A home-appliance brand wants a robot vacuum and mop, made for it under contract. Its buyers live in flats with hard floors, rugs and low furniture. They complain of robots that stop at the sofa, leave a dirty strip along the skirting, miss the corners and drag a wet mop over the rug. Many have pets or long hair, and don't want to cut hair off a brush each week.

The robot sweeps, vacuums and mops in one run, indoors, amid dust and splashes. It finds its way by day and night, notices a touch on its front or flanks, and stops at stairs.

It must fit the brand's existing dock. This has 20 V charging plates 99 mm apart and 55.5 mm above the floor, and a water nozzle on the centre line, 39 mm up. Its suction mouth is 35 mm square, centred 49.5 mm up and 46° round from the back toward the robot's left.

| Target | Value |
|---|---|
| Yearly volume | 200,000 |
| Gap under furniture that it enters | 90 mm |
| Width, bristles apart | 400 mm at most |
| Mass | 4 kg at most |
| Rated power and supply | 60 W, 14.4 V |
| Run at rated power | 60 min at least |
| Dust and water on board | 200 ml and 60 ml at least |
| Unmopped strip when following a wall | 10 mm at most |
| Room corners | bristles touch the corner |
| Wet mop over rugs | 8 mm above the floor at least |
| Mop pressure on the floor | 6 N in all at least |
| Cleaning speed | 0.25 m/s at least |
| Door sills | 10 mm |
| Safety | IEC 60335-2-2; battery IEC 62133-2 |
| Cost ex works, without dock | USD 130 at most |

## Design

**1. Look over the furniture, then duck under it**

Mapping in the dark calls for a laser scanner with an all-round view, so it must stand above the lid. A fixed turret would bring this robot to 94.8 mm, and the gap is 90. A scanner behind the bumper would fit, but sees only forward. So the turret sinks by 15 mm and leaves 79.8 mm. A small gear motor with an M4 screw lifts it. One sleeve, 26.5 mm long and 13.5 mm from the screw, guides it, and a slotted eye opposite stops it turning. Sunken, the scanner sees only through an 80 x 6 mm slot at the back.

**2. Fifty millimetres for everything**

The belly is 10 mm up. Between chassis floor and deck 50 mm remain, so most units stand side by side: battery in front with the main board over it, brush and wheels in the middle, bin behind and over the brush, then fan, tank and mops.

That makes the tail heavy. The axle can't move back: the wheel housing's rear wall lies 33 mm behind the centre, and the mop's swing ring begins at 34. So six steel plates, 60 x 24 x 3 mm and 0.2 kg together, sit 116 mm ahead of the axle.

**3. Mopping to the skirting**

Two spinning pads of 135 mm, centred 68 mm to each side, end 40 mm short of the bumper's side. Could fixed pads do it? At the full 400 mm width they would need a diameter of 190 mm, centred at most 45 mm behind the middle, where wheels and brush stand. So the right pad swings out by 45° on a 54 mm arm and reaches 175 mm, level with the bumper's bead.

The arm must give when it meets a chair leg. A torsion spring holds it, with 2.5 N at the tip and 5 N when pushed right in: 5 N x 54 mm = 0.27 N m. The swing motor gives 0.06 N m x 70/12 = 0.35 N m before friction.

For rugs, a screw lifts each pad 10 mm. Another 2 mm of stroke squeezes a spring that presses the pad down with about 4 N. Friction then takes 4 N x 0.8 x 47 mm = 0.15 N m, and the drive is rated at 0.2. With the pad turning anticlockwise, as in the model, this also pushes the swung arm in, past the spring's 2.5 N x 54 mm = 0.135 N m; the right pad must turn clockwise.

**4. The last centimetre of a corner**

A round body of 175 mm radius stands 247 mm from the corner. The parked side brush, with its hub at 156 mm and bristles reaching 80, stops at 236. Bristles of 93 mm would reach, but they would run under the right tyre, whose tread at 2 mm height is 86 mm from the hub. So this arm swings too, by 46°. Its hub moves out to 188 mm, and 80 mm bristles pass the corner.

**5. One gear train, five times**

Wheels, mops and side brush all need slow, strong drives. Five dedicated gearboxes would suit each best, but the cost aim rules them out. All share four stages of 12 to 33 teeth, module 0.6, which give 57:1, and the same compound gears and pins.

- Wheel: 5.5 mN m x 57 x 0.8 = 0.25 N m, or 7 N at the tyre. A 10 mm sill needs about 15 N x 24.5 mm = 0.37 N m; the peak is 0.48.
- At that peak the last pinion's teeth carry 48 N, about 50 MPa. That is too much for acetal, so this compound gear and the axle's gear are sintered steel.
- The other gears alternate acetal and PA6, so that like doesn't run on like.

The wheel's gear case is also its suspension arm. It stands outboard of the wheel, turns on a pivot 58 mm ahead of the axle and drops 27 mm. A stop right over the axle takes the robot's weight.

**6. Hair has to leave by itself**

A full-width roller held at both ends winds hair until someone cuts it. Two rollers, each held at its outer end only, let their spiral vanes carry hair to free ends 6 mm apart, where it slips off. Each runs in two ball bearings. One motor drives both at 7.6:1 through a cross shaft. The brush floats on a pivot, and a cam tips it up by about 6 mm for mopping and sills.

**7. Air, dust and water**

At full power the fan takes 45 W and the other motors 20 W, which passes the rated 60 W by 5 W and by all that the electronics draw. So the main board must measure the power that the pack gives, and the controller slow the fan to keep the whole robot at 60 W; the measuring isn't in the model yet. Air rises through a rubber bellows into the bin, passes a pleated filter and leaves by a lined duct to the right. A second duct joins the bin to the dock's suction mouth. The tank lies behind the fan, its valve at the dock's nozzle height, and a twin pump feeds a spout over each pad.

**8. Feeling a touch**

The bumper floats on three bosses in windows with 30° ramps. It moves 3 mm back and 1.5 to each side, and two springs centre it. Light barriers 45° to each side tell left from right.

**Making it at 200,000 a year**

- Chassis, deck, bottom cover, bumper: PC-ABS, moulded, for knocks. Lid and rear wall: ABS, for gloss. Most upright walls lean 0.6 to 0.8° for release.
- Gear cases: acetal, moulded, since they are bearings as well.
- Shafts: stainless steel, turned. Guide pins: cold headed.
- Flat seals and the bin's flaps: die-cut foam and rubber.
- Bought: motors, fan, pump, scanner, camera, sensors, filter, and a 14.4 V, 5.2 Ah pack with its own protection, as the battery standard asks.

**Assembly and service**

1. Build gearboxes, wheel, mop, brush and turret modules aside.
2. Load the chassis: sensors, weights, tank, mop drives and side arm from above, the caster from below, the rear panel from behind.
3. Add from above the main brush, wheels, fan, pump, turret, camera and main board. Lay leads and tubes into the chassis's forks, with slack at arms and turret.
4. Fit the rear wall with four screws and the deck with six, then slide on the bumper.
5. From below, fit battery, bottom cover, brush guard, side brush and pads; from above, bin and lid.

The owner lifts off the lid, held by magnets, and takes out the bin. With the guard off, each roller slides out with its bearings. The battery is behind the side brush and seven screws.

**Check**

| Target | Verdict |
|---|---|
| 200,000 a year | the processes suit it; cycle times and the number of moulds have to be worked out |
| 90 mm gap | met: 79.8 mm |
| Width | met: 350 mm of 400; parked pads sweep a 370 mm circle in a turn |
| Mass | 3.5 kg estimated; to be weighed |
| 60 W, 14.4 V | 14.4 V met; 60 W missed as drawn: 45 + 20 = 65 W, plus the electronics. The limit would leave the fan 60 - 20 = 40 W, less what the electronics draw; the suction that remains has to be measured |
| Run time | 75 Wh / 60 W = 75 min; to be tested |
| Dust, water | met: about 240 ml for 200; 73 x 53 x 18 mm, just under 70 ml for 60, of which the pump can draw about 62 |
| Unmopped strip | met on the right only, if the robot keeps within 10 mm of the wall and the pad turns clockwise; the left pad is fixed |
| Corners | within reach on the right; but the swung brush's stiff arm passes the bumper's front by about 7 mm, so at a wall the spring must give, or the arm be shortened: to be tested |
| Mop over rugs | met: 10 mm for 8 |
| Mop pressure | about 8 N; to be tested |
| Speed | met: 82 rpm, 0.30 m/s for 0.25 |
| Sills | to be tested: the caster bowl hangs 3 mm below the belly and must slide up, and the tyres need a grip of 24.5 / 25 = 0.98 on the edge; failing that, the bowl needs a flatter nose or the tyres a softer tread |
| Stairs | six cliff sensors; the front pair leads the caster's roller by 26 mm, in which the robot must stop: to be tested |
| Dock | met: contacts 99 mm apart, 55.5 up; valve 39 up; flap 35 square, 49.5 up, 46° round |
| Safety | to be tested, splashes too: the boards have no coating in the model yet |
| Cost | not costed; the shared gear train and the single swinging pad serve it, but the parts must be priced before release |

Weak spots that remain: the 6 mm between the rollers isn't brushed, about 1 mm between the parked pads isn't mopped, and this grows to 41 mm with the pad swung out; lanes must overlap to cover these. The weights are dead mass. The tank has no level sensor, so one must be added or the pump timed. Hair release needs a trial with real hair.

design.py (build123d, millimetres) builds the pieces and their assembly, and ends with product, the parts list, where each made piece names the folder of its shop programs. Part 1 of 6:

FILE: design.py
"""Slim round robot vacuum and mop. x to its right, y forward, z up, from the floor under its centre."""

import math
from functools import cache

from build123d import *


# Body
WALL = 2
THIN = 1.5
DRAFT, PIN_DRAFT, SKIN_DRAFT = 0.6, 0.55, 0.8
SHUT_DRAFT = 3  # where the halves of a mould shut on each other
CORNER, THIN_CORNER, RIB_ROOT = WALL / 2, THIN / 2, 0.5  # radii of inside corners
BODY_R = 173.5
HEIGHT = 79.8
SKIRT_Z = 20  # lower edge of bumper and rear wall
FLOOR_Z, FLOOR_TOP = 22.5, 24.5
FLOOR_FRONT_R, FLOOR_REAR_R = 166, 171.3
DECK_Z, DECK_TOP = 74.5, 77
DECK_FRONT_R, DECK_REAR_R = 157, 169.5
LID_Z, LID_TOP = 77.5, 79.5
PANEL_R = 161
SEAM_Y, SEAM_R, SEAM_GAP = 38.6, 623, 0.5
SHOULDER = (161, -9.5), (174, -19)  # slanted step where the rear half widens
BELLY_Z, BELLY_R, BELLY_RIM_R, BELLY_RIM_Z, BELLY_REAR = 10, 134, 162, 18, -24
TOWER_TOP, TOWER_D, TOWER_R = 66, 9.6, 163.5
REAR_TOWER_ANGLES = -33, -58, -122, -147
FRONT_TOWERS = (88, 88), (-103, 92)
PANEL_SCREWS = (60, 56), (-60, 56), (45, 135), (-45, 135)
LID_MAGNETS = (90, 2), (-90, 2), (66, -138), (-66, -138)
BELLY_TABS = (156.5, 12), (-156.5, 12), (-68, 137)  # these bosses also guide the bumper
BELLY_SCREWS, BELLY_BOSS_D = ((63, 98), (-101, 106), (90, -18.5), (-90, -18.5)), 6
CLIFF_WELL, CLIFF_WELL_IN = (27, 15), 4  # oval hollows in the belly, a little inward of their sensors
SIDE_WALL = 159.7, -11, 162.3, 22  # behind the gaps at the bumper's ends
SPRUE_STUB, SCAR_ROOM = (0, -17), (9, 0.8)  # the bin's sprue lies over the chassis's, and a hollow takes its scar
LUG_W, LUG_HOLE = 12, 7.6  # the rear wall's lugs lie loosely round the deck's bosses
BOSS_D, PILOT, CLEAR = 6, 2.3, 3.2  # for thread-forming screws 2.9
SMALL_BOSS_D, SMALL_PILOT, SMALL_CLEAR = 4.6, 1.75, 2.5  # for thread-forming screws 2.2

# Top
KEY_Y, KEY_W, KEY_L, KEY_R = 107, 15, 38, 6.5
KEY_SWITCH_H, KEY_BUTTON_H, KEY_TRAVEL = 5, 1.9, 1
TOP_WINDOW_Y, TOP_WINDOW = 142, (14.5, 8.3)
MICROPHONES = (24, 119), (-24, 119), (0, 77.5)

# Bumper
BUMPER_TOP, BUMPER_TRAVEL = 75, 3
BUMPER_SHIFT, BUMPER_RAMP = 1.5, 30  # it also floats sideways, up ramps that centre it again
BUMPER_END = (161, -2.5), (176, -12)
BEAD_R, BEAD_H = 175, 7
NOTCH_ANGLE, NOTCH_TOP, NOTCH_HALF_TOP, NOTCH_HALF_FOOT = 50, 37, 43, 56
RIM_SCREW_ANGLES, RIM_SCREW_R, RIM_SCREW_Z, RIM_LUG_W = (4, 62, 118, 176), 167.8, 67, 6
RECESS, RECESS_Z, RECESS_R = (106, 41), 51, 18
FRONT_WINDOW, FRONT_WINDOW_Z, FRONT_WINDOW_R = (63, 29), 53, 169.3
MASK, MASK_Z, LENS_X = (60, 10.4), 45.3, 10.4
SIDE_OPENING = 26, 36.5, 46.5, 67.5  # y and z of two corners
BUMPER_SPRING_X, BUMPER_SPRING_Z, BUMPER_SPRING = 44, 48, (5, 0.4, 10)
BUMPER_SENSOR_ANGLES, BUMPER_SENSOR_R, BUMPER_SENSOR_Z, BUMPER_SENSOR = (45, 135), 152, 69, (6, 9, 8)
BUMPER_FLAG_R, BUMPER_FLAG = 158.8, (9, 1.4)  # its tip stands 0.8 short of the beam
CAMERA_WALL_Y = 148

# Rear
REAR_WALL_TOP = 74
LID_FOOT = REAR_WALL_TOP + 0.4
REAR_LEDGE = 0, -162.1
COLUMN_ANGLES, COLUMN_R = (-7.9, -64, -116, -172.1), 167.6  # by these the rear wall is screwed to the chassis
GRILLE_ANGLE, GRILLE_Z, GRILLE_SLOTS, GRILLE_PITCH, GRILLE_SLOT = -12.8, 48, 8, 4.8, (19.5, 1.7)
FLAP_ANGLE, FLAP_Z, FLAP_SIDE, FLAP_T = -136.3, 49.5, 35, 1
REAR_PANEL_HALF, REAR_PANEL_TOP = 68.6, 62
SCOOP_Y, SCOOP_SLOT, SCOOP_SLOT_Z = -165, (80, 6), 69.5  # level with the optics of the sunken lidar
CONTACT_X, CONTACT_Z, CONTACT = 49.5, 55.5, (27, 9, 0.5)
CONTACT_LEG, CONTACT_LEG_W, CONTACT_REACH, CONTACT_RELIEF = 6, 10, 3.6, 0.8
REAR_WINDOW, REAR_WINDOW_Z = (40, 11), 55
REFILL, REFILL_Z, REFILL_DEPTH = (63, 13), 39, 163.5
REAR_SCREWS, REAR_TAB_Z = ((53, -152), (-53, -152)), 33  # upright, through the tabs of the rear panel

# Gear train shared by wheels, mops and side brush; z from the motor's face
MODULE, PINION_TEETH, WHEEL_TEETH, SECTOR_TEETH = 0.6, 12, 33, 70
SHIFT, BACKLASH = 0.3, 0.12
STAGE = WHEEL_TEETH / PINION_TEETH
CENTRES = MODULE * (PINION_TEETH + WHEEL_TEETH) / 2
ARM = 4 * CENTRES
FIRST_LEVEL, LEVEL_STEP, WHEEL_FACE, PINION_FACE, OUTPUT_FACE = -1.8, 2.8, 2.2, 5.3, 4.7
CASE_HALF, CASE_DEPTH = 14, 15.2
OUTPUT_LEVEL = FIRST_LEVEL - 3 * LEVEL_STEP
CASE_SCREWS = [(x, y) for x in (CENTRES / 2, ARM - CENTRES / 2) for y in (11.3, -11.3)]
GEAR_PINS = [(k * CENTRES, 0) for k in (1, 2, 3)]
GEAR_PIN_D, GEAR_PIN_L, GEAR_PIN_TOPS, SHORT_PIN_L, SHORT_PIN_TOP = 2, 14, (-0.05, -1.05, -2.05), 10, -0.6
PIN_BOSS_D, GEAR_RECESS, END_PLAY = 4.2, 1.2, 0.15  # the pins' bosses reach into the moulded gears
SINTERED_BORE, SINTERED_DEDENDUM = GEAR_PIN_D + 0.06, 1.15  # they leave the sintered pinion a full hub
MOTOR, MOTOR_SCREW_R, MOTOR_SHAFT_D = (32, 20), 8.5, 2  # frame 500: can diameter and length
BRUSH_MOTOR, BRUSH_SCREW_R, BRUSH_SHAFT_D = (27.7, 38), 8, 2.3  # frame 385
SHAFT_D, SHAFT_FLAT, SHAFT_CHAMFER = 5, 1.9, 0.3  # the flat, from the axis
GROOVE_D, GROOVE_W, CLIP_T = 4, 0.8, 0.7  # DIN 6799 4
BEARING = 5, 11, 5  # 685
BUSH, SMALL_BUSH = (5, 9, 5), (4, 8, 4)
MICRO_MOTOR, MICRO_SCREW_X, MICRO_WALL = (12, 10, 26), 4.5, 1.3  # N20
SWING_CENTRES = MODULE * (PINION_TEETH + SECTOR_TEETH) / 2
COLLAR_D, RING_D, RING_Z, RING_TOP = 34.8, 38, 0.1, 3.1
SWING_PLATE_Z, SWING_PLATE_TOP, SWING_POST_R, PLATE_PILOT = 3.3, 6.3, 27, 1
GIVE_R, GIVE_ANGLE, GIVE_POST_D, GIVE_TOP = 24.5, -20, 4, 11.5  # the arm's post, which the spring holds against the ring's pin
SWING_SPRING, SWING_PRELOAD = (18.3, 1.4, 1.5, 2), 45  # radius, wire, pitch and full turns; 2.5 N at the arm's tip, 5 N when it is pushed right in
SPRING_LEG_R, SPRING_BEND = 28, 2.1
FLAG_R, FLAG_BEAM_Z, FIN_T = 22.3, -1.8, 1.3
END_SENSOR, END_SLOT, END_BEAM = (6.4, 4.2, 5.4), (3, 3.4), 1.5
LEAD, LEAD_SCREW, NUT = 0.7, (4, 22), (7, 4)
GUIDE_PIN = 3, 30, 5.5, 1.2, 5.5  # shank, length, head, head height, knurled end
PRESS, SHAFT_SEAT = 0.1, 6  # of steel in plastic, on the diameter; the undrafted length of a long seat

# Drive wheels
TRACK, WHEEL_D, TYRE_W, WHEEL_Y = 234, 70, 22, 5
TREAD_BLOCKS, TREAD_DEPTH, RIM_D = 20, 2, 60
WHEEL_CASE_X, ARM_SLOPE, WHEEL_DROP = 129.5, 16, 27
ARM_PIVOT, ARM_HOOK, ARM_FINGER = (0, -21.5), (-3, 18), (-13, 16)  # on the gear case
HOUSING_ROOM = (103.5, -31.5), (149, -31.5), (149, 71.8), (136, 74.5), (103.5, 74.5)
HOUSING_SCREWS = (133, -35.9), (110, 78.9), (153.4, -4)
HOUSING_TOP, HOUSING_LEAD_Z, WHEEL_SPRING_X, WHEEL_SPRING_Y = 74.3, (55.5, 66.5), 138, -21
SPRING_WINDOW, SPRING_SHELF_Y, SPRING_SHELF_TOP = (133.3, -31.3, 142.7, 62), -17, 64  # in the housing's roof, and closed by the deck
ARM_POST_D, ROOF_POST, PIVOT_PIN, PIVOT_PIN_X = 4.4, 4.4, (4, 50), 101.25
WHEEL_OPENING = 104.5, -31.5, 149, 46.6  # its front edge stops the dropped arm
DROP_SWITCH, DROP_SWITCH_Z, DROP_SWITCH_SIZE, DROP_HOLE_X, DROP_TRAVEL = (118.5, 40), 68.5, (13.3, 6.5, 5), 4, 2.5
AXLE = -18.5, 24, (-17.7, 22.1), ((-15.1, 24),)  # its ends, its grooves and its flat
RIM_KEYS = 12

# Caster
CASTER_Y, CASTER_D, CASTER_TRAIL, CASTER_ROLLER = 132, 45, 7, (20, 21.6)
CASTER_WELL_D, CASTER_ROOF, CASTER_BOSS_TOP, CASTER_AXLE_SEAT = 48, 30.5, 38, 2.92
CASTER_STEM = 4, 16, 7, 1.2, 8  # shank, length, head, head height, knurled end

# Main brush; places are (y, z)
ROLLER_AT, ROLLER_D, ROLLER_L, ROLLER_TWIST = (18, 19.5), 39, 77.4, 58  # hair slips off their free ends, which stand 6 apart
CROSS_AT, IDLER_CENTRES, BRUSH_STAGE_ANGLES = (47, 25), 19.45, (68, 105)
BRUSH_HALF, BRUSH_CASE_DEPTH, ARCH_R, ARCH_FOOT = 81, 9.6, 20.5, 7
BRUSH_CASE = (-5, 7.2), (33, 7.2), (44, 12.8), (54, 12.8), (61, 16.5), (64.5, 28), (64.5, 56), (56, 65), (40, 65), (22, 49), (-1, 43), (-5, 34)
BRUSH_CASE_SCREWS = (3.5, 38), (37.8, 33)
BRUSH_COVER_SCREWS = (-1.9, 10.3), (14, 43.8), (44, 61.5), (61, 26.5)
TRUNNION, REST_PEG, BRUSH_SINK, BRUSH_FLOAT = (61, 44), (2, 36), 1, 8
PEG_D, SADDLE_X, SADDLE_T, RIB_TOP, LEG_Z = 5.1, 97.6, 2.6, 32.5, 46.8
BRUSH_BAY, BRUSH_FIN, BRUSH_BEAM = (95, -8.6, 66), (21.5, 38, 43), (96, 42.5)  # half width, back and front; y, foot and top; x and z
CAM_AT, CAM_D, CAM_THROW, CAM_TURN, CAM_Z, CAM_TOP = (0, 58.5), 15, 1.85, 42, 17.3, 21.3  # in plan; turned so far from its lowest
CHIMNEY, CHIMNEY_TOP = (-26, -1, 26, 12), 43
GUARD, GUARD_RAMP = (94, -8, 43), (59, 11.5)  # half width, back and front; the ramp ends above the belly
GUARD_HOOK_X, GUARD_CATCH_Z, LIP_Y, LIP = (72, 86), 17, 0.4, (160, 4.6, 0.8)
ROLLER_SHAFT = -9.3, 42, (-2.4,), ((-9.3, 42),)  # its ends, its groove and its flat
SLEEVE_L, SLEEVE_D, BLOCK_HALF, CORE_D, VANE_ANGLES = 22, 15.4, 12.3, 22, (60, 120, 240, 300)
BRISTLE_ANGLES, BRISTLE_HALF, CHANNEL_HALF, CHANNEL_DEPTH = (0, 180), 2.6, 9, 2.5

# Side brush
SIDE_PIVOT, SIDE_ANGLE, SIDE_SWING, SIDE_TOP = (68.5, 126.7), -26, 46, 35
SIDE_SWING_MOTOR, SIDE_POSTS, SIDE_FLAG, SIDE_KEEPER = 200, (150, 275), 112, -35  # directions from the pivot
SIDE_SEAT, BELLY_CUT_Z, BELLY_CUT_R = SIDE_TOP - CASE_DEPTH - THIN - 0.1, 17.3, 156.7  # under the arm the belly ends in a land of 0.8
SIDE_SHOULDER = 22, 31, 10  # the swelling round the arm's root: reach, width and depth
SIDE_HUB_D, SIDE_HUB_Z = 26, 5.5
SIDE_ARMS = ((-7, 8), (-6, 16), (-1, 22.5)), ((6, 8), (18, 9.5), (30, 4.5))  # arcs, from the hub's centre
TUFT_ANGLES, TUFT_LENGTHS, TUFT_ROOT, FERRULE = (35.5, -25.5), (43, 47), (2.4, 5), 6

# Mops
PAD_X, PAD_Y, PAD_D, DISC_D = 68, -96, 135, 127
MOP_LIFT, PAD_T, BACKING_T = 10, 4, 1
MOP_STROKE = 12  # once the pad is on the floor, the yoke squeezes its spring
MOP_ANGLE, MOP_SWING, MOP_TOP = -128, 45, 41.7  # the arm's direction as parked
MOP_SWING_MOTOR, MOP_POSTS, MOP_FLAG = -5, (28, 160), 142  # directions from the pivot
MOP_EARS, MOP_STOP = ((36, 19), (48, -19)), (36, 16.9)  # along and across the arm
LIFT_SCREW_AT, LIFT_GUIDE_AT, LIFT_FACE = (67.5, -14.5), (60, -6.5), 9.3  # on the gear case
YOKE_Z, YOKE_TOP, YOKE_NUT_Z, YOKE_SLEEVE_Z = 23, 29, 24.5, 18
LIFT_BEAM_R = 8.6  # from the guide
SPINDLE = -27.2, 31.5, (12.1, 29.1), ()  # its ends and its grooves; it has no flat
DRIVE_SLEEVE_D, DRIVE_SLEEVE_Z, JOURNAL_L = 17, 13.5, 5  # the last gear's sleeve, in which the disc's hub slides
SPLINES, SPLINE_R, SPLINE_W, HUB_TOP = 6, 7.1, 1.8, 29
PAD_SPRING = 8, 0.5, 8.1  # outside, wire, fitted length
DISC_WINDOWS, DISC_SLOTS, PAD_TUFTS = 9, 36, 60
SPOUT_AT, SPOUT_D, NIPPLE = (17, -20), 3.6, (2.8, 1.2, 6)  # on the mop cover; outside, bore and length, for silicone tube 2 x 3

# Lidar
LIDAR_Y, LIDAR_LIFT, CAP_D, NECK_D, CUP_D = -124.5, 15, 50, 41.5, 45
CAP_Z, CUP_TOP = 76.5, 66.5
CUP_Z, EAR_Z, LIDAR_PLATE_Z, LIDAR_FACE, LIDAR_NUT_Z, LIDAR_FORK_Z = 48, 57, 45.5, 50.8, 54, 51
LIDAR_SLEEVE, LIDAR_SLEEVE_D, LIDAR_BEAM_R = (34, 60.5), 11.4, 9.2
LIDAR_PIN = 4, 47.5, 7, 1.2, 6  # shank, length, head, head height, knurled end
LIDAR_GUIDE_X, LIDAR_SCREW_X, LIDAR_FORK_X = -46.5, -60, 34
LIDAR_POSTS = (45, -140), (-45, -140), (45, -121)
LIDAR_SCREWS, LIDAR_LEAD = ((0, 13), (0, -13)), -45

# Air and water
BIN, BIN_STEP_Y, BIN_STEP_Z = (-78, -35, 78, 33), -9, 49
BIN_WALL, BIN_COVER_Z, BIN_COVER_TOP, UPSTAND_TOP, UPSTAND_ROOM = 1.6, 75.5, 77.3, 61.5, 4.5
BIN_HOOK_X, BIN_HOOK_W, BIN_CATCH_Z, LATCH_REACH, LATCH_TURN = 30, 12, 62, 4.5, 5
BIN_HINGE_X, BIN_HINGE_Y, KNUCKLE_D, KNUCKLE_W, HINGE_PIN, HINGE_SEAT = 37.2, -37.6, 4.6, 4, (2, 8), 1.98
LID_AWAY, BIN_AWAY = 140, 60  # so far they are lifted before the bin's cover is opened
FILTER, FILTER_X, FILTER_Z, FILTER_GASKET, SEAL_SQUEEZE = (100, 11, 32), 6, 42, 5, 0.3  # it hangs clear of the trough
BIN_OUTLET, BIN_EMPTYING = (-27, 63.2, 27, 69), (-68, 32, -48, 54)  # x and z of two corners
FAN_Y, FAN_D, FAN_Z, FAN_TOP, FAN_INLET = -68, 56, 45, 60, 22
FAN_EAR_R, FAN_EAR_ANGLES, FAN_POST_TOP = 35, (-20, 150, 225), 43
FAN_OUTLET = 33, -56.5, -43.5
DUCT_Z, DUCT_W, DUCT_MOUTH, INLET_FLOOR = 45.6, 16, 36.85, 61.7
EMPTYING_W, EMPTYING_PORT, PORT_Z, PORT_FLANGE = 26.5, (17, 22), 41, (17.5, 36)  # the port as seen from the left; half width and foot of its flange
BIN_SEAL_T, FAN_SEAL_T, EMPTYING_SEAL_T, PORT_SEAL_T, FLAP_SHEET = 3, 2.4, 4, 4, 0.5
EXHAUST_END, EMPTYING_END, PORT_LAND = 161, 167.3, 170
EXHAUST_WAY = (33.3, -50), (54, -50), (80, -79), (120, -81), (146, -62), (157, -42), (175, -38)
EXHAUST_FLOOR = (0, DUCT_Z), (56, DUCT_Z), (68, 54), (135, 54), (147, DUCT_Z), (180, DUCT_Z)  # x and z; it rises over the mop arm
SILENCER_Z = 56
EMPTYING_WAY = (-58, -37.7), (-58, -55.4), (-130, -124.3)
EMPTYING_FLOOR = (0, 28.7), (79, 28.7), (97.7, 45), (138, 45), (150, PORT_Z - THIN), (190, PORT_Z - THIN)  # radius and z; it rises over the mop drive
TANK, TANK_TOP, TANK_NIPPLE, TANK_VENT, TANK_RELIEF = (-38, -159, 38, -103), 45.5, (-31, -152), (-20, -109), (-30, -115)
PUMP_AT, PUMP_SCREWS = (-137, -60), ((-150, -66), (-124, -54))

# Electrics
BATTERY_BAY, BATTERY_ROOF, BATTERY = (-88, 68.5, 54, 106.5), 50.3, (134, 37, 37)
BATTERY_LEAD_HOLE = 49.4, 85
FORKS = (  # the leads and tubes are laid into these: place, heading, width of the slot, its floor, and the top; the deck closes the tall ones
    ((91, -27), 90, 14, 44, 74), ((-91, -27), 90, 14, 44, 74), ((48, -60), 40, 7, 29.5, 43), ((18, -94.8), -10, 3.4, 30.5, 35), ((-80, -128.2), -26, 3.4, 44.3, 49),
)
BOARD_T, BOARD_CORNER = 1.6, 2
MAIN_BOARD, MAIN_BOARD_CUT, MAIN_BOARD_Z = (-92, 68, 36, 138), 22, 57.7  # its front left corner is cut off
MAIN_BOARD_SCREWS, MAIN_BOARD_RESTS = ((-78, 93), (-22, 82), (20, 103)), ((-45, 135.5), (14, 135.5))
COMPUTER_AT, COMPUTER = (-52, 112), (30, 3.2)  # the module that maps and sees: side and height
KEY_BOARD, KEY_BOARD_Z = (-30, 72, 30, 146), 69.4
KEY_BOARD_SCREWS = (-18, 92), (18, 92), (-18, 132), (18, 132)
SOCKETS = {  # on the main board, one for each module: the way that it faces, and its place along that edge
    "left mop": (-90, -80), "lidar": (-90, -63), "fan": (-90, -45.5), "brush": (-90, -31.5), "brush lift": (-90, -20.5), "mop swing": (-90, -8), "right mop": (-90, 7), "right wheel": (-90, 25),
    "battery": (0, 86), "rear panel": (0, 102), "pump": (180, 82), "left wheel": (180, 95.5), "left sensors": (180, 110),
    "side brush": (90, 30), "side swing": (90, 19.5), "right sensors": (90, 6.5), "front sensors": (90, -7), "speaker": (90, -19), "camera": (90, -38), "key board": (90, -56),
}
KEY_SOCKETS = {"main board": (180, 108), "left bumper": (180, 83), "right bumper": (0, 108), "headroom": (0, 140)}  # on the key board
CLIFF_SENSORS, CLIFF = ((40, 151), (-40, 151), (133, 85), (-133, 85), (153, -44), (-153, -44)), (12, 8)
CARPET_SENSOR, SPEAKER_AT, WALL_SENSOR = (32, 118), (71, 81.5), (157, 36)
ANTENNA_AT = 6, 64  # y and z on the left side wall
WEIGHT_AT, WEIGHT_Z, WEIGHT, WEIGHT_SCREW_X, WEIGHT_PLATES = (-53, 121.2), 32.5, (60, 24, 3), 15, 6  # keeps the robot on its caster with a full tank


def polar(r, angle, at=(0, 0)):
    return at[0] + r * math.cos(math.radians(angle)), at[1] + r * math.sin(math.radians(angle))


def heading(a, b):
    return math.degrees(math.atan2(b[1] - a[1], b[0] - a[0]))


def both_sides(points):
    return [(side * x, y) for side in (1, -1) for x, y in points]


def socket_mouth(name, sockets=SOCKETS, corners=MAIN_BOARD):
    (way, along), (x0, y0, x1, y1) = sockets[name], corners
    return {0: (x1, along), 90: (along, y1), 180: (x0, along), -90: (along, y0)}[way]


def board_corners(x0, y0, x1, y1, cut=0):
    return [(x0, y0), (x1, y0), (x1, y1), *([(x0 + cut, y1), (x0, y1 - cut)] if cut else [(x0, y1)])]


# Places that follow from the sizes
TOWERS = [*(polar(TOWER_R, a) for a in REAR_TOWER_ANGLES), *FRONT_TOWERS]
COLUMNS = [polar(COLUMN_R, a) for a in COLUMN_ANGLES]
RIM_SCREWS = [polar(RIM_SCREW_R, a) for a in RIM_SCREW_ANGLES]
WHEEL_MOTOR = polar(ARM, ARM_SLOPE, (WHEEL_Y, WHEEL_D / 2))
PIVOT_AT, HOOK_AT = (polar(v, ARM_SLOPE + 90, polar(-u, ARM_SLOPE, WHEEL_MOTOR)) for u, v in (ARM_PIVOT, ARM_HOOK))
WHEEL_SPRING_ENDS = WHEEL_SPRING_Y + ROOF_POST / 2, HOOK_AT[0] - ARM_POST_D / 2
WHEEL_SPRING = 7, 0.75, WHEEL_SPRING_ENDS[1] - WHEEL_SPRING_ENDS[0]
MOP_PIVOT = polar(-ARM, MOP_ANGLE, (PAD_X, PAD_Y))
MOP_EAR_PLACES = [(-x, y) for x, y in (polar(v, MOP_ANGLE + 90, polar(u, MOP_ANGLE, MOP_PIVOT)) for u, v in MOP_EARS)]
MOP_STOPS = [polar(MOP_STOP[1], a + way, polar(MOP_STOP[0], a, MOP_PIVOT)) for a, way in ((MOP_ANGLE, -90), (MOP_ANGLE + MOP_SWING, 90))]
SIDE_HUB = polar(ARM, SIDE_ANGLE, SIDE_PIVOT)
FAN_EARS = [polar(FAN_EAR_R, a, (0, FAN_Y)) for a in FAN_EAR_ANGLES]
BRUSH_GEAR_AT = polar(CENTRES, BRUSH_STAGE_ANGLES[0], CROSS_AT)
BRUSH_MOTOR_AT = polar(CENTRES, BRUSH_STAGE_ANGLES[1], BRUSH_GEAR_AT)
BRUSH_MOTOR_SCREWS = [polar(BRUSH_SCREW_R, BRUSH_STAGE_ANGLES[1] + a, BRUSH_MOTOR_AT) for a in (90, -90)]
IDLER_AT = polar(IDLER_CENTRES, heading(ROLLER_AT, CROSS_AT) + math.degrees(math.acos(math.dist(ROLLER_AT, CROSS_AT) / 2 / IDLER_CENTRES)), ROLLER_AT)
BRUSH_LEVEL = FIRST_LEVEL - LEVEL_STEP
CROSS_L = 2 * (BRUSH_HALF - BRUSH_LEVEL + OUTPUT_FACE)
CROSS_SHAFT = 0, CROSS_L, (), ((0, OUTPUT_FACE + 0.2), (CROSS_L - OUTPUT_FACE - 0.2, CROSS_L))
WEIGHT_SCREWS = [(WEIGHT_AT[0] + side * WEIGHT_SCREW_X, WEIGHT_AT[1]) for side in (1, -1)]
MICRO_SCREWS = (MICRO_SCREW_X, 0), (-MICRO_SCREW_X, 0)
LIFT_TURN = heading((ARM, 0), LIFT_SCREW_AT) + 90
GRILLE_Y, FLAP_Y = polar(BODY_R, GRILLE_ANGLE)[1], -polar(BODY_R - 1.4, FLAP_ANGLE)[1]
CONTACT_ANGLE = math.degrees(math.asin(CONTACT_X / BODY_R))
SLOPE, LEAN = (math.tan(math.radians(a)) for a in (SKIN_DRAFT, DRAFT))
FILTER_GAP = (1 - SEAL_SQUEEZE) * FILTER_GASKET
BIN_OPENS = 180 - heading((BIN_HINGE_Y, DECK_Z), (BIN[1], BIN_COVER_TOP)) - math.degrees(math.asin(KNUCKLE_D / 2 / math.dist((BIN_HINGE_Y, DECK_Z), (BIN[1], BIN_COVER_TOP))))
CAM_PAD_Y = polar(CAM_THROW, 90 + CAM_TURN, CAM_AT)[1] - CAM_D / 2
GUARD_HOOKS = (GUARD_HOOK_X[0], ROLLER_AT[0] + ARCH_R + 1.8, 1), (GUARD_HOOK_X[1], BRUSH_CASE[0][0], -1)  # x, the y of the wall that has the catch, and the way it faces
LIFT_BEAM_AT, LIFT_BEAM_Z = polar(LIFT_BEAM_R, LIFT_TURN, LIFT_GUIDE_AT), YOKE_SLEEVE_Z - 0.5  # the yoke's fin clears it at both ends of the stroke
LIDAR_BEAM_Z = EAR_Z + 0.5
SPOUT_R, SPOUT_ANGLE = math.hypot(*SPOUT_AT), heading((0, 0), SPOUT_AT)
RING_PIN_ANGLE = GIVE_ANGLE + 2 * math.degrees(math.asin(GIVE_POST_D / 2 / GIVE_R))
SPRING_LEGS = [a + way * math.degrees(math.asin((GIVE_POST_D + SWING_SPRING[1] - 0.2) / 2 / GIVE_R)) for a, way in ((GIVE_ANGLE, -1), (RING_PIN_ANGLE, 1))]
SPRING_RUN_IN = math.degrees(math.asin(SPRING_BEND / (SWING_SPRING[0] + SPRING_BEND)))
SPRING_WRAP = 360 * SWING_SPRING[3] + SPRING_LEGS[1] - SPRING_LEGS[0] - 2 * SPRING_RUN_IN
SPRING_LEG_Z = [SWING_PLATE_TOP + SWING_SPRING[1] / 2 + rise for rise in (0, SWING_SPRING[2] * SPRING_WRAP / 360)]


# Sketches and features


def disc(d, at=(0, 0)):
    return Face(Wire.make_circle(d / 2, Plane((*at, 0))))


def discs(d, places):
    return [disc(d, at) for at in places]


def polygon(points, r=0):
    face = upward(Face(Wire.make_polygon(points)))
    return face.fillet_2d(r, face.vertices()) if r else face


def rectangle(x0, y0, x1, y1, r=0):
    return polygon([(x0, y0), (x1, y0), (x1, y1), (x0, y1)], r)


def centred(size, at=(0, 0), r=0, grow=0):
    w, h = size[0] / 2 + grow, size[1] / 2 + grow
    return rectangle(at[0] - w, at[1] - h, at[0] + w, at[1] + h, r and r + grow)


def slot(a, b, d):
    with BuildSketch() as sketch:
        with Locations(((a[0] + b[0]) / 2, (a[1] + b[1]) / 2)):
            SlotCenterToCenter(math.dist(a, b), d, rotation=heading(a, b))
    return sketch.face()


def sector(r0, r1, a0, a1, at=(0, 0)):
    arcs = [Edge.make_three_point_arc(*(polar(r, a, at) for a in (a0, (a0 + a1) / 2, a1))) for r in (r1, r0)]
    return upward(Face(Wire([*arcs, *(Edge.make_line(polar(r0, a, at), polar(r1, a, at)) for a in (a0, a1))])))


def lane(way, width):
    """A strip of even width along straight runs."""
    heads = [heading(a, b) for a, b in zip(way, way[1:])]
    bends = [(a, (b - a + 180) % 360 - 180) for a, b in zip([heads[0], *heads], [*heads, heads[-1]])]
    left, right = ([polar(side * width / 2 / math.cos(math.radians(turn / 2)), a + turn / 2 + 90, p) for p, (a, turn) in zip(way, bends)] for side in (1, -1))
    return polygon(right + left[::-1])


def upward(face):
    return face if face.normal_at().Z > 0 else -face


def grown(face, by):
    return upward(Face(face.outer_wire().offset_2d(by, Kind.INTERSECTION)))


def flatted(play):
    """The section of a 5 mm shaft with its flat toward +x, larger by play."""
    return disc(SHAFT_D + play) & rectangle(-SHAFT_D, -SHAFT_D, SHAFT_FLAT + play / 2, SHAFT_D)


def prisms(sketch, z0, z1, draft=DRAFT):
    """The sketch, true at z0, drawn to z1 and narrowing by the draft."""
    solids = []
    for face in (f for s in (sketch if isinstance(sketch, list) else [sketch]) for f in s.faces()):
        solid = Solid.extrude(Pos(0, 0, z0) * face, (0, 0, z1 - z0))
        if draft:
            sides = [f for f in solid.faces() if abs(f.normal_at().Z) < 0.5]
            solid = solid.draft(sides, Plane((0, 0, z0), z_dir=(0, 0, z1 - z0)), draft)
        solids.append(solid)
    return solids


def prism(sketch, z0, z1, draft=DRAFT):
    return prisms(sketch, z0, z1, draft)[0]


def rounded(solid, z, r):
    """The solid with its edges at this height rounded."""
    return solid.fillet(r, [edge for edge in solid.edges() if all(abs((edge @ t).Z - z) < 0.01 for t in (0, 0.5, 1))])


def rooted(sketch, z0, z1, r, draft=DRAFT):
    """Walls, ribs or bosses with a fillet at their root, each on a thin foot that is sunk in the floor at z0."""
    solids = []
    for face in (f for s in (sketch if isinstance(sketch, list) else [sketch]) for f in s.faces()):
        foot = prism(upward(Face(face.outer_wire().offset_2d(r + 0.1, Kind.INTERSECTION))), z0, z0 - math.copysign(0.5, z1 - z0), 0)
        wall = (prism(face, z0, z1, draft) + foot).solid()
        solids.append(wall.fillet(r, [edge for edge in wall.edges() if face.distance_to(edge @ 0.5 - Vector(0, 0, z0)) < 0.01 and abs((edge @ 0.25).Z - z0) < 0.01]))
    return solids


def pad(sketch, z0, z1, draft=DRAFT, on=Plane.XY):
    add([on.location * solid for solid in prisms(sketch, z0, z1, draft)])


def pocket(sketch, z0, z1, draft=DRAFT, on=Plane.XY):
    add([on.location * solid for solid in prisms(sketch, z0, z1, draft)], mode=Mode.SUBTRACT)


def keep(sketch, z0, z1, draft=DRAFT, on=Plane.XY):
    add(on.location * prism(sketch, z0, z1, draft), mode=Mode.INTERSECT)


def holes(d, places, z0, z1, on=Plane.XY):
    pocket(discs(d, places), z0, z1, 0, on)


def cored(d, places, z0, z1, on=Plane.XY):
    """Deep holes, true at their mouth z0, that narrow by the draft of their core pins."""
    pocket(discs(d, places), z0, z1, PIN_DRAFT, on)


def waisted(sketch, z0, z1, seat=0):
    """A bore that two core pins form: true over the length of its seat in the middle, and wider toward both ends."""
    ends = [(z0 + z1) / 2 + math.copysign(seat / 2, z - other) for z, other in ((z0, z1), (z1, z0))]
    if seat:
        pocket(sketch, *ends, 0)
    for start, z in zip(ends, (z0, z1)):
        pocket(sketch, start, z, -PIN_DRAFT)


def lead_in(d, places, z, way, size=0.3):
    """Chamfers the mouth at z of holes that run on along way (1 or -1)."""
    pocket(discs(d + 2 * size, places), z, z + way * 1.5 * size, 45)


def turned(*profile):
    """A body of revolution about z through (radius, z) corners; a third number rounds that corner."""
    with BuildPart() as body:
        with BuildSketch(Plane.XZ) as section:
            add(polygon([p[:2] for p in profile]))
            for *corner, r in (p for p in profile if len(p) > 2):
                fillet(section.vertices().sort_by_distance(corner)[0], r)
        revolve(axis=Axis.Z)
    return body.solid()


def facing(angle):
    """An upright plane through the body's axis whose normal points outward at this angle; its y is the height."""
    return Plane((0, 0, 0), x_dir=(*polar(1, angle + 90), 0), z_dir=(*polar(1, angle), 0))


def skin_r(z, depth=0):
    """The radius of the drafted side wall at this height, or so far under it."""
    return BODY_R - depth + (47 - z) * SLOPE


def skin(depth=0, z0=0, z1=90):
    return turned((0, z0), (skin_r(z0, depth), z0), (skin_r(z1, depth), z1), (0, z1))


def curved(outer, inner, angle):
    """The layer between two depths under the side wall, as seen from facing(angle)."""
    return facing(angle).location.inverse() * (skin(outer) - skin(inner, -1, 91)).solid()


def mirrored(part):
    with BuildPart() as twin:
        add(part)
        mirror(about=Plane.XZ, mode=Mode.REPLACE)
    return twin.part


def teeth(count, shift, which=None, dedendum=1.25):
    """An involute gear with a tooth on +x, or the sector that has only these teeth."""
    pitch = MODULE * count / 2
    base, root, tip = pitch * math.cos(math.radians(20)), pitch + MODULE * (shift - dedendum), pitch + MODULE * (shift + 1)
    thick = MODULE * (math.pi / 2 + 2 * shift * math.tan(math.radians(20))) - BACKLASH / 2
    involute = lambda r: math.tan(math.acos(min(base / r, 1))) - math.acos(min(base / r, 1))
    half = lambda r: math.degrees(thick / 2 / pitch + involute(pitch) - involute(r))
    foot, edges, corners = max(base, root), [], []
    for k in which or range(count):
        flank = lambda r, side: polar(r, 360 * k / count + side * half(r))
        for side in (-1, 1):
            edges.append(Edge.make_three_point_arc(*(flank(r, side) for r in (foot, foot + 0.4 * (tip - foot), tip))))
            if root < foot:
                edges.append(Edge.make_line(flank(root, side), flank(foot, side)))
            corners.append(flank(root, side))
        edges.append(Edge.make_line(flank(tip, -1), flank(tip, 1)))
    corners += [(0, 0), (0, 0)] if which else []
    edges += [Edge.make_line(a, b) for a, b in zip(corners[1::2], corners[2::2] + corners[:1])]
    return upward(Face(Wire(edges)))


def meshed(at, turn, count, other, other_count):
    """How far the gear at other is turned so that it meshes with the one at at."""
    line = heading(at, other)
    return line + 180 + 180 / other_count - (turn - line) * count / other_count


# Covers


def rear_half(front):
    """All that lies behind the two slanted shoulders, and between them up to y = front."""
    (x0, y0), (x1, y1) = SHOULDER
    return polygon([(x0 - 1, front), (x0 - 1, y0 + 0.7), (x1, y1), (x1, -180), (-x1, -180), (-x1, y1), (1 - x0, y0 + 0.7), (1 - x0, front)])


def top_plate():
    return turned((0, LID_Z), (PANEL_R, LID_Z), (PANEL_R, LID_TOP, 1.2), (0, LID_TOP))


def seam_circle(gap):
    return disc(2 * SEAM_R + gap, (0, SEAM_Y - SEAM_R))


def lid_inside():
    """The room within the lid's lip"""
    return turned((0, LID_Z), (BODY_R - 2.5, LID_Z, 2), (BODY_R - 2.2, LID_FOOT), (0, LID_FOOT))


@cache
def make_lid():
    foot = LID_FOOT
    with BuildPart() as lid:
        add(turned((0, foot), (skin_r(foot), foot), (BODY_R - 0.55, LID_TOP, 4), (0, LID_TOP)))
        add(lid_inside(), mode=Mode.SUBTRACT)
        keep(rear_half(-5), foot - 1, LID_TOP + 1)
        add(top_plate() & prism(seam_circle(-SEAM_GAP), foot, LID_TOP + 1, 0))
        holes(CAP_D + 1.6, [(0, LIDAR_Y)], foot, LID_TOP)
        lead_in(CAP_D + 1.6, [(0, LIDAR_Y)], LID_TOP, -1, 0.5)
        pad(discs(8.6, LID_MAGNETS), LID_Z, LID_Z - 1.8)  # magnet seats
        holes(6.1, LID_MAGNETS, LID_Z - 2, LID_Z)
    return lid.part


@cache
def make_front_panel():
    with BuildPart() as panel:
        add(top_plate())
        pocket(seam_circle(SEAM_GAP), LID_Z, LID_TOP, 0)
        pocket(centred((KEY_W, KEY_L), (0, KEY_Y), KEY_R, 0.1), LID_Z, LID_TOP, 0)
        pocket(centred(TOP_WINDOW, (0, TOP_WINDOW_Y), 3.2, 0.1), LID_Z, LID_TOP, 0)
        holes(1.4, MICROPHONES, LID_Z, LID_TOP)
        pad(discs(SMALL_BOSS_D + 0.4, PANEL_SCREWS), LID_Z, DECK_Z - WALL)
        cored(SMALL_PILOT, PANEL_SCREWS, DECK_Z - WALL, LID_Z + 0.5)
    return panel.part


def make_top_window():
    with BuildPart() as window:
        pad(centred(TOP_WINDOW, r=3.2, grow=2), -1, 0, 0)  # glued under the panel
        pad(centred(TOP_WINDOW, r=3.2), 0, WALL, 0)
        pocket(centred(TOP_WINDOW, r=3.2, grow=-1.2), -1, 0.6, 0)
    return window.part


def make_key():
    top, half = HEIGHT - LID_Z, rectangle(-KEY_W, 0.15, KEY_W, KEY_L)
    outline = lambda grow: centred((KEY_W, KEY_L), r=KEY_R, grow=grow)
    with BuildPart() as key:
        pad(outline(-0.15) & half, 0, top, 0)
        fillet(key.edges().group_by(Axis.Z)[-1], 0.5)
        pad(outline(1.2) & half, -1, 0, 0)  # flange under the panel
        pocket(outline(-1.4) & Pos(0, 1.2) * half, -1, top - THIN, 0)
        pad(disc(2.6, (0, KEY_L / 4)), top - THIN, KEY_BOARD_Z + BOARD_T + KEY_SWITCH_H - LID_Z, 0)
    return key.part


@cache
def make_deck():
    with BuildPart() as deck:
        pad(disc(2 * DECK_FRONT_R) + (disc(2 * DECK_REAR_R) & rectangle(-180, -180, 180, -21)), DECK_Z, DECK_TOP, 0)
        pad(discs(BOSS_D + 0.4, TOWERS), DECK_Z, TOWER_TOP)
        well = grown(rectangle(*BIN, 4), 2.4) - grown(rectangle(*BIN, 4), 0.7)  # the wall that guides the bin in
        runs = (EXHAUST_WAY[1:-1], EXHAUST_WAY, DUCT_W), ([(EMPTYING_WAY[0][0], -44), EMPTYING_WAY[1], polar(150, FLAP_ANGLE)], EMPTYING_WAY, EMPTYING_W)
        seats = [lane(middle, w + 2.6) - lane(way, w + 0.2) for middle, way, w in runs] + [rectangle(side * 29.6, -50, side * 30.8, -40) for side in (1, -1)]
        pad(seats, DECK_Z, DECK_Z - 1, 0)  # they locate the ducts for welding
        pad(well & rectangle(-90, BIN[1] + 5, 90, 40), DECK_Z, BIN_STEP_Z + 11)
        pad(well & rectangle(-90, BIN[1] + 10, 90, BIN[3] - 5), DECK_Z, BIN_STEP_Z + 1)
        pad(discs(SMALL_BOSS_D + 0.4, KEY_BOARD_SCREWS), DECK_Z, KEY_BOARD_Z + BOARD_T)
        pad([centred((3, 6), at) for at in both_sides([(SADDLE_X, TRUNNION[0]), (SADDLE_X, REST_PEG[0])])], DECK_Z, LEG_Z)  # they keep the brush's trunnions down, and end its lift
        pad(Pos(SIDE_PIVOT) * Rot(0, 0, SIDE_KEEPER) * centred((4, 2.2), (SWING_SPRING[0] + 0.5, 0)), DECK_Z, SIDE_TOP + GIVE_TOP - 0.3)  # it keeps the side arm's spring down on its posts
        r, (w, h, _) = BUMPER_SENSOR_R, BUMPER_SENSOR
        for turn in (Rot(0, 0, a) for a in BUMPER_SENSOR_ANGLES):
            pad(turn * (rectangle(r - 1.6, -w / 2 - 1.6, r + 2.5, w / 2 + 1.6) - rectangle(r, -w / 2, r + 3, w / 2)), DECK_Z, BUMPER_SENSOR_Z - h / 2)
            pad(turn * rectangle(r - 1, -w / 2 - 1, r + 2.3, w / 2 + 1), DECK_Z, BUMPER_SENSOR_Z + h / 2, 0)
        pad(discs(8.6, PANEL_SCREWS), DECK_Z, DECK_Z - 3.5)
        pad(discs(12, LID_MAGNETS), DECK_Z, DECK_Z - 2.5)
        pad([*(disc(12, at) - disc(9.2, at) for at in LID_MAGNETS), disc(CAP_D + 6, (0, LIDAR_Y)) - disc(CAP_D + 3, (0, LIDAR_Y))], DECK_TOP, LID_Z, 0)
        for gap in (-10, 10):  # ribs that carry the edges of lid and panel
            pad((seam_circle(gap + 1.2) - seam_circle(gap - 1.2)) & [rectangle(-150, 0, -84, 60), rectangle(84, 0, 150, 60)][gap > 0], DECK_TOP, LID_Z, 0)
        pad([sector(152, 153.2, a, a + 60) for a in (20, 100)] + [sector(164, 165.2, a, a + 55) for a in (-70, -165)], DECK_TOP, LID_Z, 0)
        pocket(discs(5.4, PANEL_SCREWS), DECK_TOP, DECK_Z - WALL)
        holes(9.2, LID_MAGNETS, LID_Z - 2, DECK_TOP)
        holes(6.1, LID_MAGNETS, LID_Z - 4, DECK_TOP)
        holes(5.4, [REAR_LEDGE], DECK_Z, DECK_Z + 0.4)  # room for the scar of the rear wall's sprue
        pocket(centred(TOP_WINDOW, (0, TOP_WINDOW_Y), 3.2, 2.2), LID_Z - 1.1, DECK_TOP, 0)
        holes(SMALL_CLEAR, PANEL_SCREWS, DECK_Z - 3.5, DECK_Z)
        cored(PILOT, TOWERS, TOWER_TOP, DECK_Z + 0.5)
        cored(SMALL_PILOT, KEY_BOARD_SCREWS, KEY_BOARD_Z + BOARD_T, DECK_TOP)
        openings = [grown(rectangle(*BIN, 4), 0.7), disc(CAP_D + 1, (0, LIDAR_Y)), centred((KEY_W, KEY_L), (0, KEY_Y), KEY_R, 1.6), centred(TOP_WINDOW, (0, TOP_WINDOW_Y), 3.2, -1)]
        openings += [slot((CAP_D / 2, LIDAR_Y), (LIDAR_FORK_X + 0.5, LIDAR_Y), 9), disc(LIDAR_SLEEVE_D + 1.2, (LIDAR_GUIDE_X, LIDAR_Y))]
        openings += [rectangle(side * (BIN_HINGE_X - KNUCKLE_W - 0.5), BIN_HINGE_Y - 4.2, side * (BIN_HINGE_X + KNUCKLE_W + 0.6), BIN[1]) for side in (1, -1)]
        pocket([*openings, *discs(2, MICROPHONES), rectangle(-15.2, CAMERA_WALL_Y - 0.1, 15.2, CAMERA_WALL_Y + WALL + 0.1)], DECK_Z, LID_Z, 0)
        latch = rectangle(-BIN_HOOK_X - BIN_HOOK_W / 2 - 0.5, BIN[3], BIN_HOOK_X + BIN_HOOK_W / 2 + 0.5, BIN[3] + LATCH_REACH + 0.5)
        pocket(latch, DECK_Z, LID_Z, 0)
        pocket(latch, DECK_Z, BIN_STEP_Z + 10, -DRAFT)
        pad([rectangle(x - 1, BIN[3] + 0.1, x + 1, BIN[3] + 1.6) for x in (62, -62)], DECK_TOP, DECK_Z - 3, 0)  # they hold the bin against its seals
    return deck.part


def notch(grow=0):
    """The gap in the bumper through which the side arm swings, drawn on facing(NOTCH_ANGLE)."""
    top, foot, z = NOTCH_HALF_TOP + grow / 2, NOTCH_HALF_FOOT + grow / 2, NOTCH_TOP + grow
    with BuildSketch() as gap:
        add(polygon([(-top, z), (top, z), (foot, SKIRT_Z + grow), (foot + 12, SKIRT_Z + grow), (foot + 12, 10), (-foot - 12, 10), (-foot - 12, SKIRT_Z + grow), (-foot, SKIRT_Z + grow)]))
        fillet([v for v in gap.vertices() if abs(v.X) <= foot], 10)
    return gap.face()

def bumper_span():
    (x0, y0), (x1, y1) = BUMPER_END
    return polygon([(x0 - 20, y0), (x0, y0), (x1, y1), (x1, 180), (-x1, 180), (-x1, y1), (-x0, y0)])


def lug_cores():
    """The tapered steel that passes through the bumper's flange and forms the undersides of its lugs and flags"""
    (w, t), cores = BUMPER_FLAG, []
    for angles, inner, width, z in ((RIM_SCREW_ANGLES, RIM_SCREW_R - 3, RIM_LUG_W, RIM_SCREW_Z), (BUMPER_SENSOR_ANGLES, BUMPER_FLAG_R, w, BUMPER_SENSOR_Z - t / 2)):
        taper = prism(rectangle(inner - 0.2, -width / 2 - 0.2, BEAD_R, width / 2 + 0.2), z, SKIRT_Z, -SHUT_DRAFT)
        core = taper & prism(rectangle(0, -20, skin_r(SKIRT_Z, 1.75), 20), SKIRT_Z - 1, BUMPER_TOP)
        cores += [Rot(0, 0, a) * core for a in angles]
    return cores


def float_window(at):
    """The room that a boss has in its tab of the bumper: back, to either side and rocking. The springs seat it in the V."""
    rise = BUMPER_SHIFT * math.tan(math.radians(BUMPER_RAMP))
    way = polygon([(0, 0), (BUMPER_SHIFT, rise), (BUMPER_SHIFT, BUMPER_TRAVEL), (-BUMPER_SHIFT, BUMPER_TRAVEL), (-BUMPER_SHIFT, rise)])
    return Pos(at) * upward(Face(way.outer_wire().offset_2d(BELLY_BOSS_D / 2 + 0.05)))


def bumper_inside():
    return turned((0, SKIRT_Z), (skin_r(SKIRT_Z, 2.95), SKIRT_Z), (skin_r(BUMPER_TOP, 1.6), BUMPER_TOP), (0, BUMPER_TOP))


@cache
def make_bumper():
    flange_top = FLOOR_Z - 0.3
    y0, z0, y1, z1 = SIDE_OPENING
    with BuildPart() as bumper:
        add(turned((0, SKIRT_Z), (skin_r(SKIRT_Z), SKIRT_Z), (skin_r(BUMPER_TOP - 0.4), BUMPER_TOP - 0.4), (skin_r(BUMPER_TOP, 0.4), BUMPER_TOP), (0, BUMPER_TOP)))
        add(bumper_inside(), mode=Mode.SUBTRACT)
        keep(bumper_span(), SKIRT_Z, BUMPER_TOP)
        bead = turned((BODY_R - 1, SKIRT_Z), (BEAD_R, SKIRT_Z), (BEAD_R - 0.1, SKIRT_Z + BEAD_H - 1), (BODY_R - 1, SKIRT_Z + BEAD_H + 2.2))
        add(bead & prism(rectangle(-180, 1, 180, 180), SKIRT_Z, BUMPER_TOP))
        arch = turned((BODY_R - 1, SKIRT_Z), (BEAD_R, SKIRT_Z), (BEAD_R - 0.5, SKIRT_Z + 30), (BODY_R - 1, SKIRT_Z + 30))
        add(arch & facing(NOTCH_ANGLE).location * prism(notch(BEAD_H - 1.5), 140, 180, 0))
        tabs = [rectangle(x - 6.5, y - 7, x + 6.5, y + 10) for x, y in BELLY_TABS] + [lane([at, polar(168, heading((0, 0), at))], 18) for at in BELLY_TABS]
        pad([sector(FLOOR_FRONT_R - 0.5, BODY_R - 1.5, a, b) for a, b in ((0, 24), (74, 180))] + tabs, SKIRT_Z, flange_top, 0)  # flange and guide tabs
        pocket([float_window(at) for at in BELLY_TABS], SKIRT_Z, flange_top, 0)
        pocket(notch(), 140, 180, 0, facing(NOTCH_ANGLE))
        pad([Rot(0, 0, a) * rectangle(RIM_SCREW_R - 3, -RIM_LUG_W / 2, BODY_R - 1, RIM_LUG_W / 2) for a in RIM_SCREW_ANGLES], RIM_SCREW_Z, RIM_SCREW_Z + WALL, 0)
        (w, t), z = BUMPER_FLAG, BUMPER_SENSOR_Z  # the sensors' flags
        pad([Rot(0, 0, a) * rectangle(BUMPER_FLAG_R, -w / 2, BODY_R - 1, w / 2) for a in BUMPER_SENSOR_ANGLES], z - t / 2, z + t / 2, 0)
        add(lug_cores(), mode=Mode.SUBTRACT)
        holes(SMALL_CLEAR, RIM_SCREWS, RIM_SCREW_Z, RIM_SCREW_Z + WALL)
        pocket(centred(RECESS, (0, RECESS_Z), RECESS_R), 175, 158, 0, facing(90))
        pocket(rectangle(y0, z0, y1, z1, 3), 175, 162, 0, facing(0))
        add(side_scoop(), mode=Mode.SUBTRACT)
    return bumper.part


def side_scoop():
    """The ramp that lets the wall sensor look ahead."""
    y0, z0, y1, z1 = SIDE_OPENING
    ramp = Plane((166.1, y1, 0), x_dir=(*polar(1, 102), 0), z_dir=(*polar(1, 12), 0))
    return ramp.location * prism(rectangle(-5, z0 + 0.5, 10, z1 - 0.5, 4), 0, 8, -20)


@cache
def make_bumper_rim():
    edge, tongue = skin_r(BUMPER_TOP, 0.2), skin_r(BUMPER_TOP, 1.9)
    with BuildPart() as rim:
        add(turned((PANEL_R + 1, 74.6), (tongue - 3, 76.8), (tongue - 2, 76.8), (tongue - 1.6, 73), (tongue - 0.1, 73), (tongue, BUMPER_TOP + 0.9), (edge, BUMPER_TOP + 0.9), (edge - 0.1, LID_TOP + 0.5, 2.6), (PANEL_R + 1.1, 76.1)))
        keep(bumper_span(), 70, HEIGHT + 1, 0)
        under = turned((0, 60), (edge, 60), (edge, LID_TOP - 0.2), (PANEL_R + 1, 75.3), (0, 75.3))
        add([boss & under for boss in prisms(discs(SMALL_BOSS_D + 0.2, RIM_SCREWS), LID_TOP, RIM_SCREW_Z + WALL)])
        cored(SMALL_PILOT, RIM_SCREWS, RIM_SCREW_Z + WALL, 76.5)
    return rim.part


def wrapped(size, z, r, grow, depth):
    """A rounded rectangle laid on the front of the bumper, so far under its skin, as seen from facing(90)."""
    edges = []
    for edge in centred(size, (0, z), r, grow).outer_wire().order_edges():
        points = [edge.position_at(k / 8) for k in range(9)]
        edges.append(Edge.make_spline([(p.X, p.Y, math.sqrt(skin_r(p.Y, depth) ** 2 - p.X**2)) for p in points]))
    return sorted(edges, key=lambda e: (heading((0, z), tuple(e.position_at(0.5))) + 5) % 360)


@cache
def make_bezel():
    sunk = BODY_R - FRONT_WINDOW_R
    window, recess = (FRONT_WINDOW, FRONT_WINDOW_Z, 3.5), (RECESS, RECESS_Z, RECESS_R)
    rings = [wrapped(*window, -1.5, sunk + THIN), wrapped(*window, 0.1, sunk + THIN), wrapped(*window, 0.2, sunk), wrapped(*recess, -1, 0), wrapped(*recess, -0.2, 0), wrapped(*recess, -0.1, 2.75)]
    rings += [wrapped(*recess, 1, 2.75), wrapped(*recess, 0.9, 4.1), wrapped(*window, 1.5, sunk + 2.8), wrapped(*window, -1.4, sunk + 2.8)]
    faces = [Face.make_surface_from_curves(a, b) for near, far in zip(rings, rings[1:] + rings[:1]) for a, b in zip(near, far)]
    seat = CAMERA_WALL_Y + WALL + BUMPER_SPRING[2]
    with BuildPart() as bezel:
        add(Solid(Shell(faces)).fix())
        springs = both_sides([(BUMPER_SPRING_X, BUMPER_SPRING_Z)])  # spring seats
        pad(discs(5.6, springs), 164.9, seat)
        pad(discs(3.6, springs), seat, seat - 2.5, 0)
        holes(1.5, springs, seat - 2.5, 163.5)
    return bezel.part


def make_front_window():
    sunk = BODY_R - FRONT_WINDOW_R
    with BuildPart() as window:
        add(curved(sunk, sunk + THIN, 90))
        keep(centred(FRONT_WINDOW, (0, FRONT_WINDOW_Z), 3.5), 160, 175, 0)
        add(curved(sunk - 1, sunk + 0.5, 90) & prism(centred((8.6, 4.2), (-23, 57.8), 0.8), 160, 175, 0), mode=Mode.SUBTRACT)  # the projector's eye
        pocket(centred(MASK, (0, MASK_Z), 2), 160, 175, 0)
    return window.part


def make_lens_mask():
    sunk = BODY_R - FRONT_WINDOW_R
    with BuildPart() as mask:
        add(curved(sunk, sunk + THIN, 90))
        keep(centred(MASK, (0, MASK_Z), 2, -0.08), 160, 175, 0)
        pocket([centred((9, 7), at, 2.5) for at in both_sides([(LENS_X, MASK_Z)])], 160, 175, 0)
    return mask.part


def make_camera_wall():
    y = CAMERA_WALL_Y
    with BuildPart() as wall:
        pad(rectangle(-50, 38, 50, 68, 3) + rectangle(-15, CASTER_ROOF + WALL, 15, DECK_TOP - 0.5), y, y + WALL, 0)
        pad(discs(3.6, both_sides([(BUMPER_SPRING_X, BUMPER_SPRING_Z)])), y + WALL, y + WALL + 2.5, 0)
        holes(SMALL_CLEAR, both_sides([(22, FRONT_WINDOW_Z)]), y, y + WALL)
        pocket(centred((12, 4), (0, 60), 1), y, y + WALL, 0)
    return wall.part


def scoop(grow):
    """The hollow over the rear panel through which the sunken lidar looks, drawn on facing(0)."""
    y, z = SCOOP_Y + grow, REAR_PANEL_TOP + 2.2 - grow
    with BuildSketch() as hollow:
        add(polygon([(-180, z - 0.6), (y - 0.1, z), (y + 0.2, 80), (-180, 80)]))
        fillet(hollow.vertices().sort_by_distance((y, z))[0], 2 + grow)
    return facing(0).location * prism(hollow.face(), -80, 80, 0)


def rear_panel_outline(grow):
    half, top = REAR_PANEL_HALF + grow, REAR_PANEL_TOP + grow
    with BuildSketch() as outline:
        add(polygon([(-half - 0.5, 10), (half + 0.5, 10), (half, top), (-half, top)]))
        fillet(outline.vertices().group_by(Axis.Y)[-1], 5 + grow)
    return outline.face()


def rear_span(back, top):
    (x0, y0), (x1, y1) = SHOULDER
    return prism(polygon([(x0 + 2.7, y0 - 2 - back), (x1 + 1, y1 - 0.7 - back), (x1 + 1, -180), (-x1 - 1, -180), (-x1 - 1, y1 - 0.7 - back), (-x0 - 2.7, y0 - 2 - back)]), SKIRT_Z, top, SKIN_DRAFT)


def rear_wall_outside():
    return ((skin(0, SKIRT_Z, REAR_WALL_TOP) & rear_span(0, REAR_WALL_TOP)) - scoop(0)).solid()


def port_land():
    """The flat inside the rear wall on which the emptying duct seals"""
    half, foot = PORT_FLANGE
    return Rot(0, 0, FLAP_ANGLE) * prism(rectangle(PORT_LAND, -half - 0.2, BODY_R - 1.5, half + 0.2), REAR_WALL_TOP, foot - 0.3, PIN_DRAFT)


@cache
def make_rear_wall():
    x0, top, tower_places = SHOULDER[0][0], REAR_WALL_TOP, TOWERS[: len(REAR_TOWER_ANGLES)]
    with BuildPart() as wall:
        add(rear_wall_outside())
        add((skin(WALL) & rear_span(2.4, top + 1)) - scoop(1.8), mode=Mode.SUBTRACT)
        pocket(rectangle(-x0 - 3.2, -30, x0 + 3.2, 0), SKIRT_Z, top + 1, SKIN_DRAFT)
        lug = disc(LUG_W, (TOWER_R, 0)) + rectangle(TOWER_R, -LUG_W / 2, BODY_R - 1.5, LUG_W / 2)
        pad([Rot(0, 0, a) * lug for a in REAR_TOWER_ANGLES], top, top - WALL, 0)
        add(port_land())
        ledge = disc(5, REAR_LEDGE)  # it takes the sprue
        pad(ledge, top, SCOOP_SLOT_Z + SCOOP_SLOT[1] / 2 + 0.2)
        pad([*discs(LUG_W - 1, tower_places), ledge], top, DECK_Z, 0)
        holes(LUG_HOLE, tower_places, top - WALL, DECK_Z)
        pad([Rot(0, 0, a) * rectangle(168.7, -0.9, BODY_R - 1.2, 0.9) for a in REAR_TOWER_ANGLES], top - 1, FLOOR_TOP, PIN_DRAFT)  # ribs that stand on the chassis
        pad(discs(7.4, COLUMNS) + [Rot(0, 0, a) * rectangle(COLUMN_R, -1.6, BODY_R - 1.1, 1.6) for a in COLUMN_ANGLES], top, FLOOR_TOP, PIN_DRAFT)
        cored(4.4, COLUMNS, top, FLOOR_TOP + 11)
        cored(PILOT, COLUMNS, FLOOR_TOP, FLOOR_TOP + 9)
        pocket(rear_panel_outline(0.2), 150, 180, 0, facing(-90))
        pocket(centred(SCOOP_SLOT, (0, SCOOP_SLOT_Z), 2.9), 166, 162, 0, facing(-90))
        pocket([centred(GRILLE_SLOT, (GRILLE_Y, GRILLE_Z + (k - (GRILLE_SLOTS - 1) / 2) * GRILLE_PITCH), 0.8) for k in range(GRILLE_SLOTS)], 175, 160, 0, facing(0))
        square = facing(FLAP_ANGLE).location * prism(centred((2 * FLAP_SIDE, FLAP_SIDE), (-FLAP_SIDE / 2, FLAP_Z), 3, 0.4), 160, 180, 0)  # the recess's rear edge is square to the skin
        add((facing(180).location * prism(flap_seat(), 100, 150, 0) & square) - skin(FLAP_T), mode=Mode.SUBTRACT)
        pocket(centred(EMPTYING_PORT, (FLAP_Y - 0.6, PORT_Z + EMPTYING_PORT[1] / 2), 2), 150, 100, 0, facing(180))  # the emptying port
    return wall.part


def flap_seat(grow=0):
    """The flap's recess as seen from the left: it runs along the way of the mould's slide"""
    return centred((FLAP_SIDE * abs(polar(1, FLAP_ANGLE)[0]) + 1.6, FLAP_SIDE + 0.8), (FLAP_Y, FLAP_Z), 2, grow)


def make_emptying_flap():
    with BuildPart() as flap:
        add(curved(0, FLAP_T, FLAP_ANGLE))
        keep(centred((FLAP_SIDE, FLAP_SIDE), (0, FLAP_Z), 3), 165, 180, 0)
    return flap.part


def make_scoop_window():
    with BuildPart() as window:
        pad(centred(SCOOP_SLOT, r=2.9, grow=-0.03), 0, 1.4, 0)
    return window.part


def contact_place(side):
    """Where a charge contact's back lies, in the rear panel's coordinates."""
    return Rot(0, side * CONTACT_ANGLE, 0) * Pos(0, CONTACT_Z, BODY_R - 1)
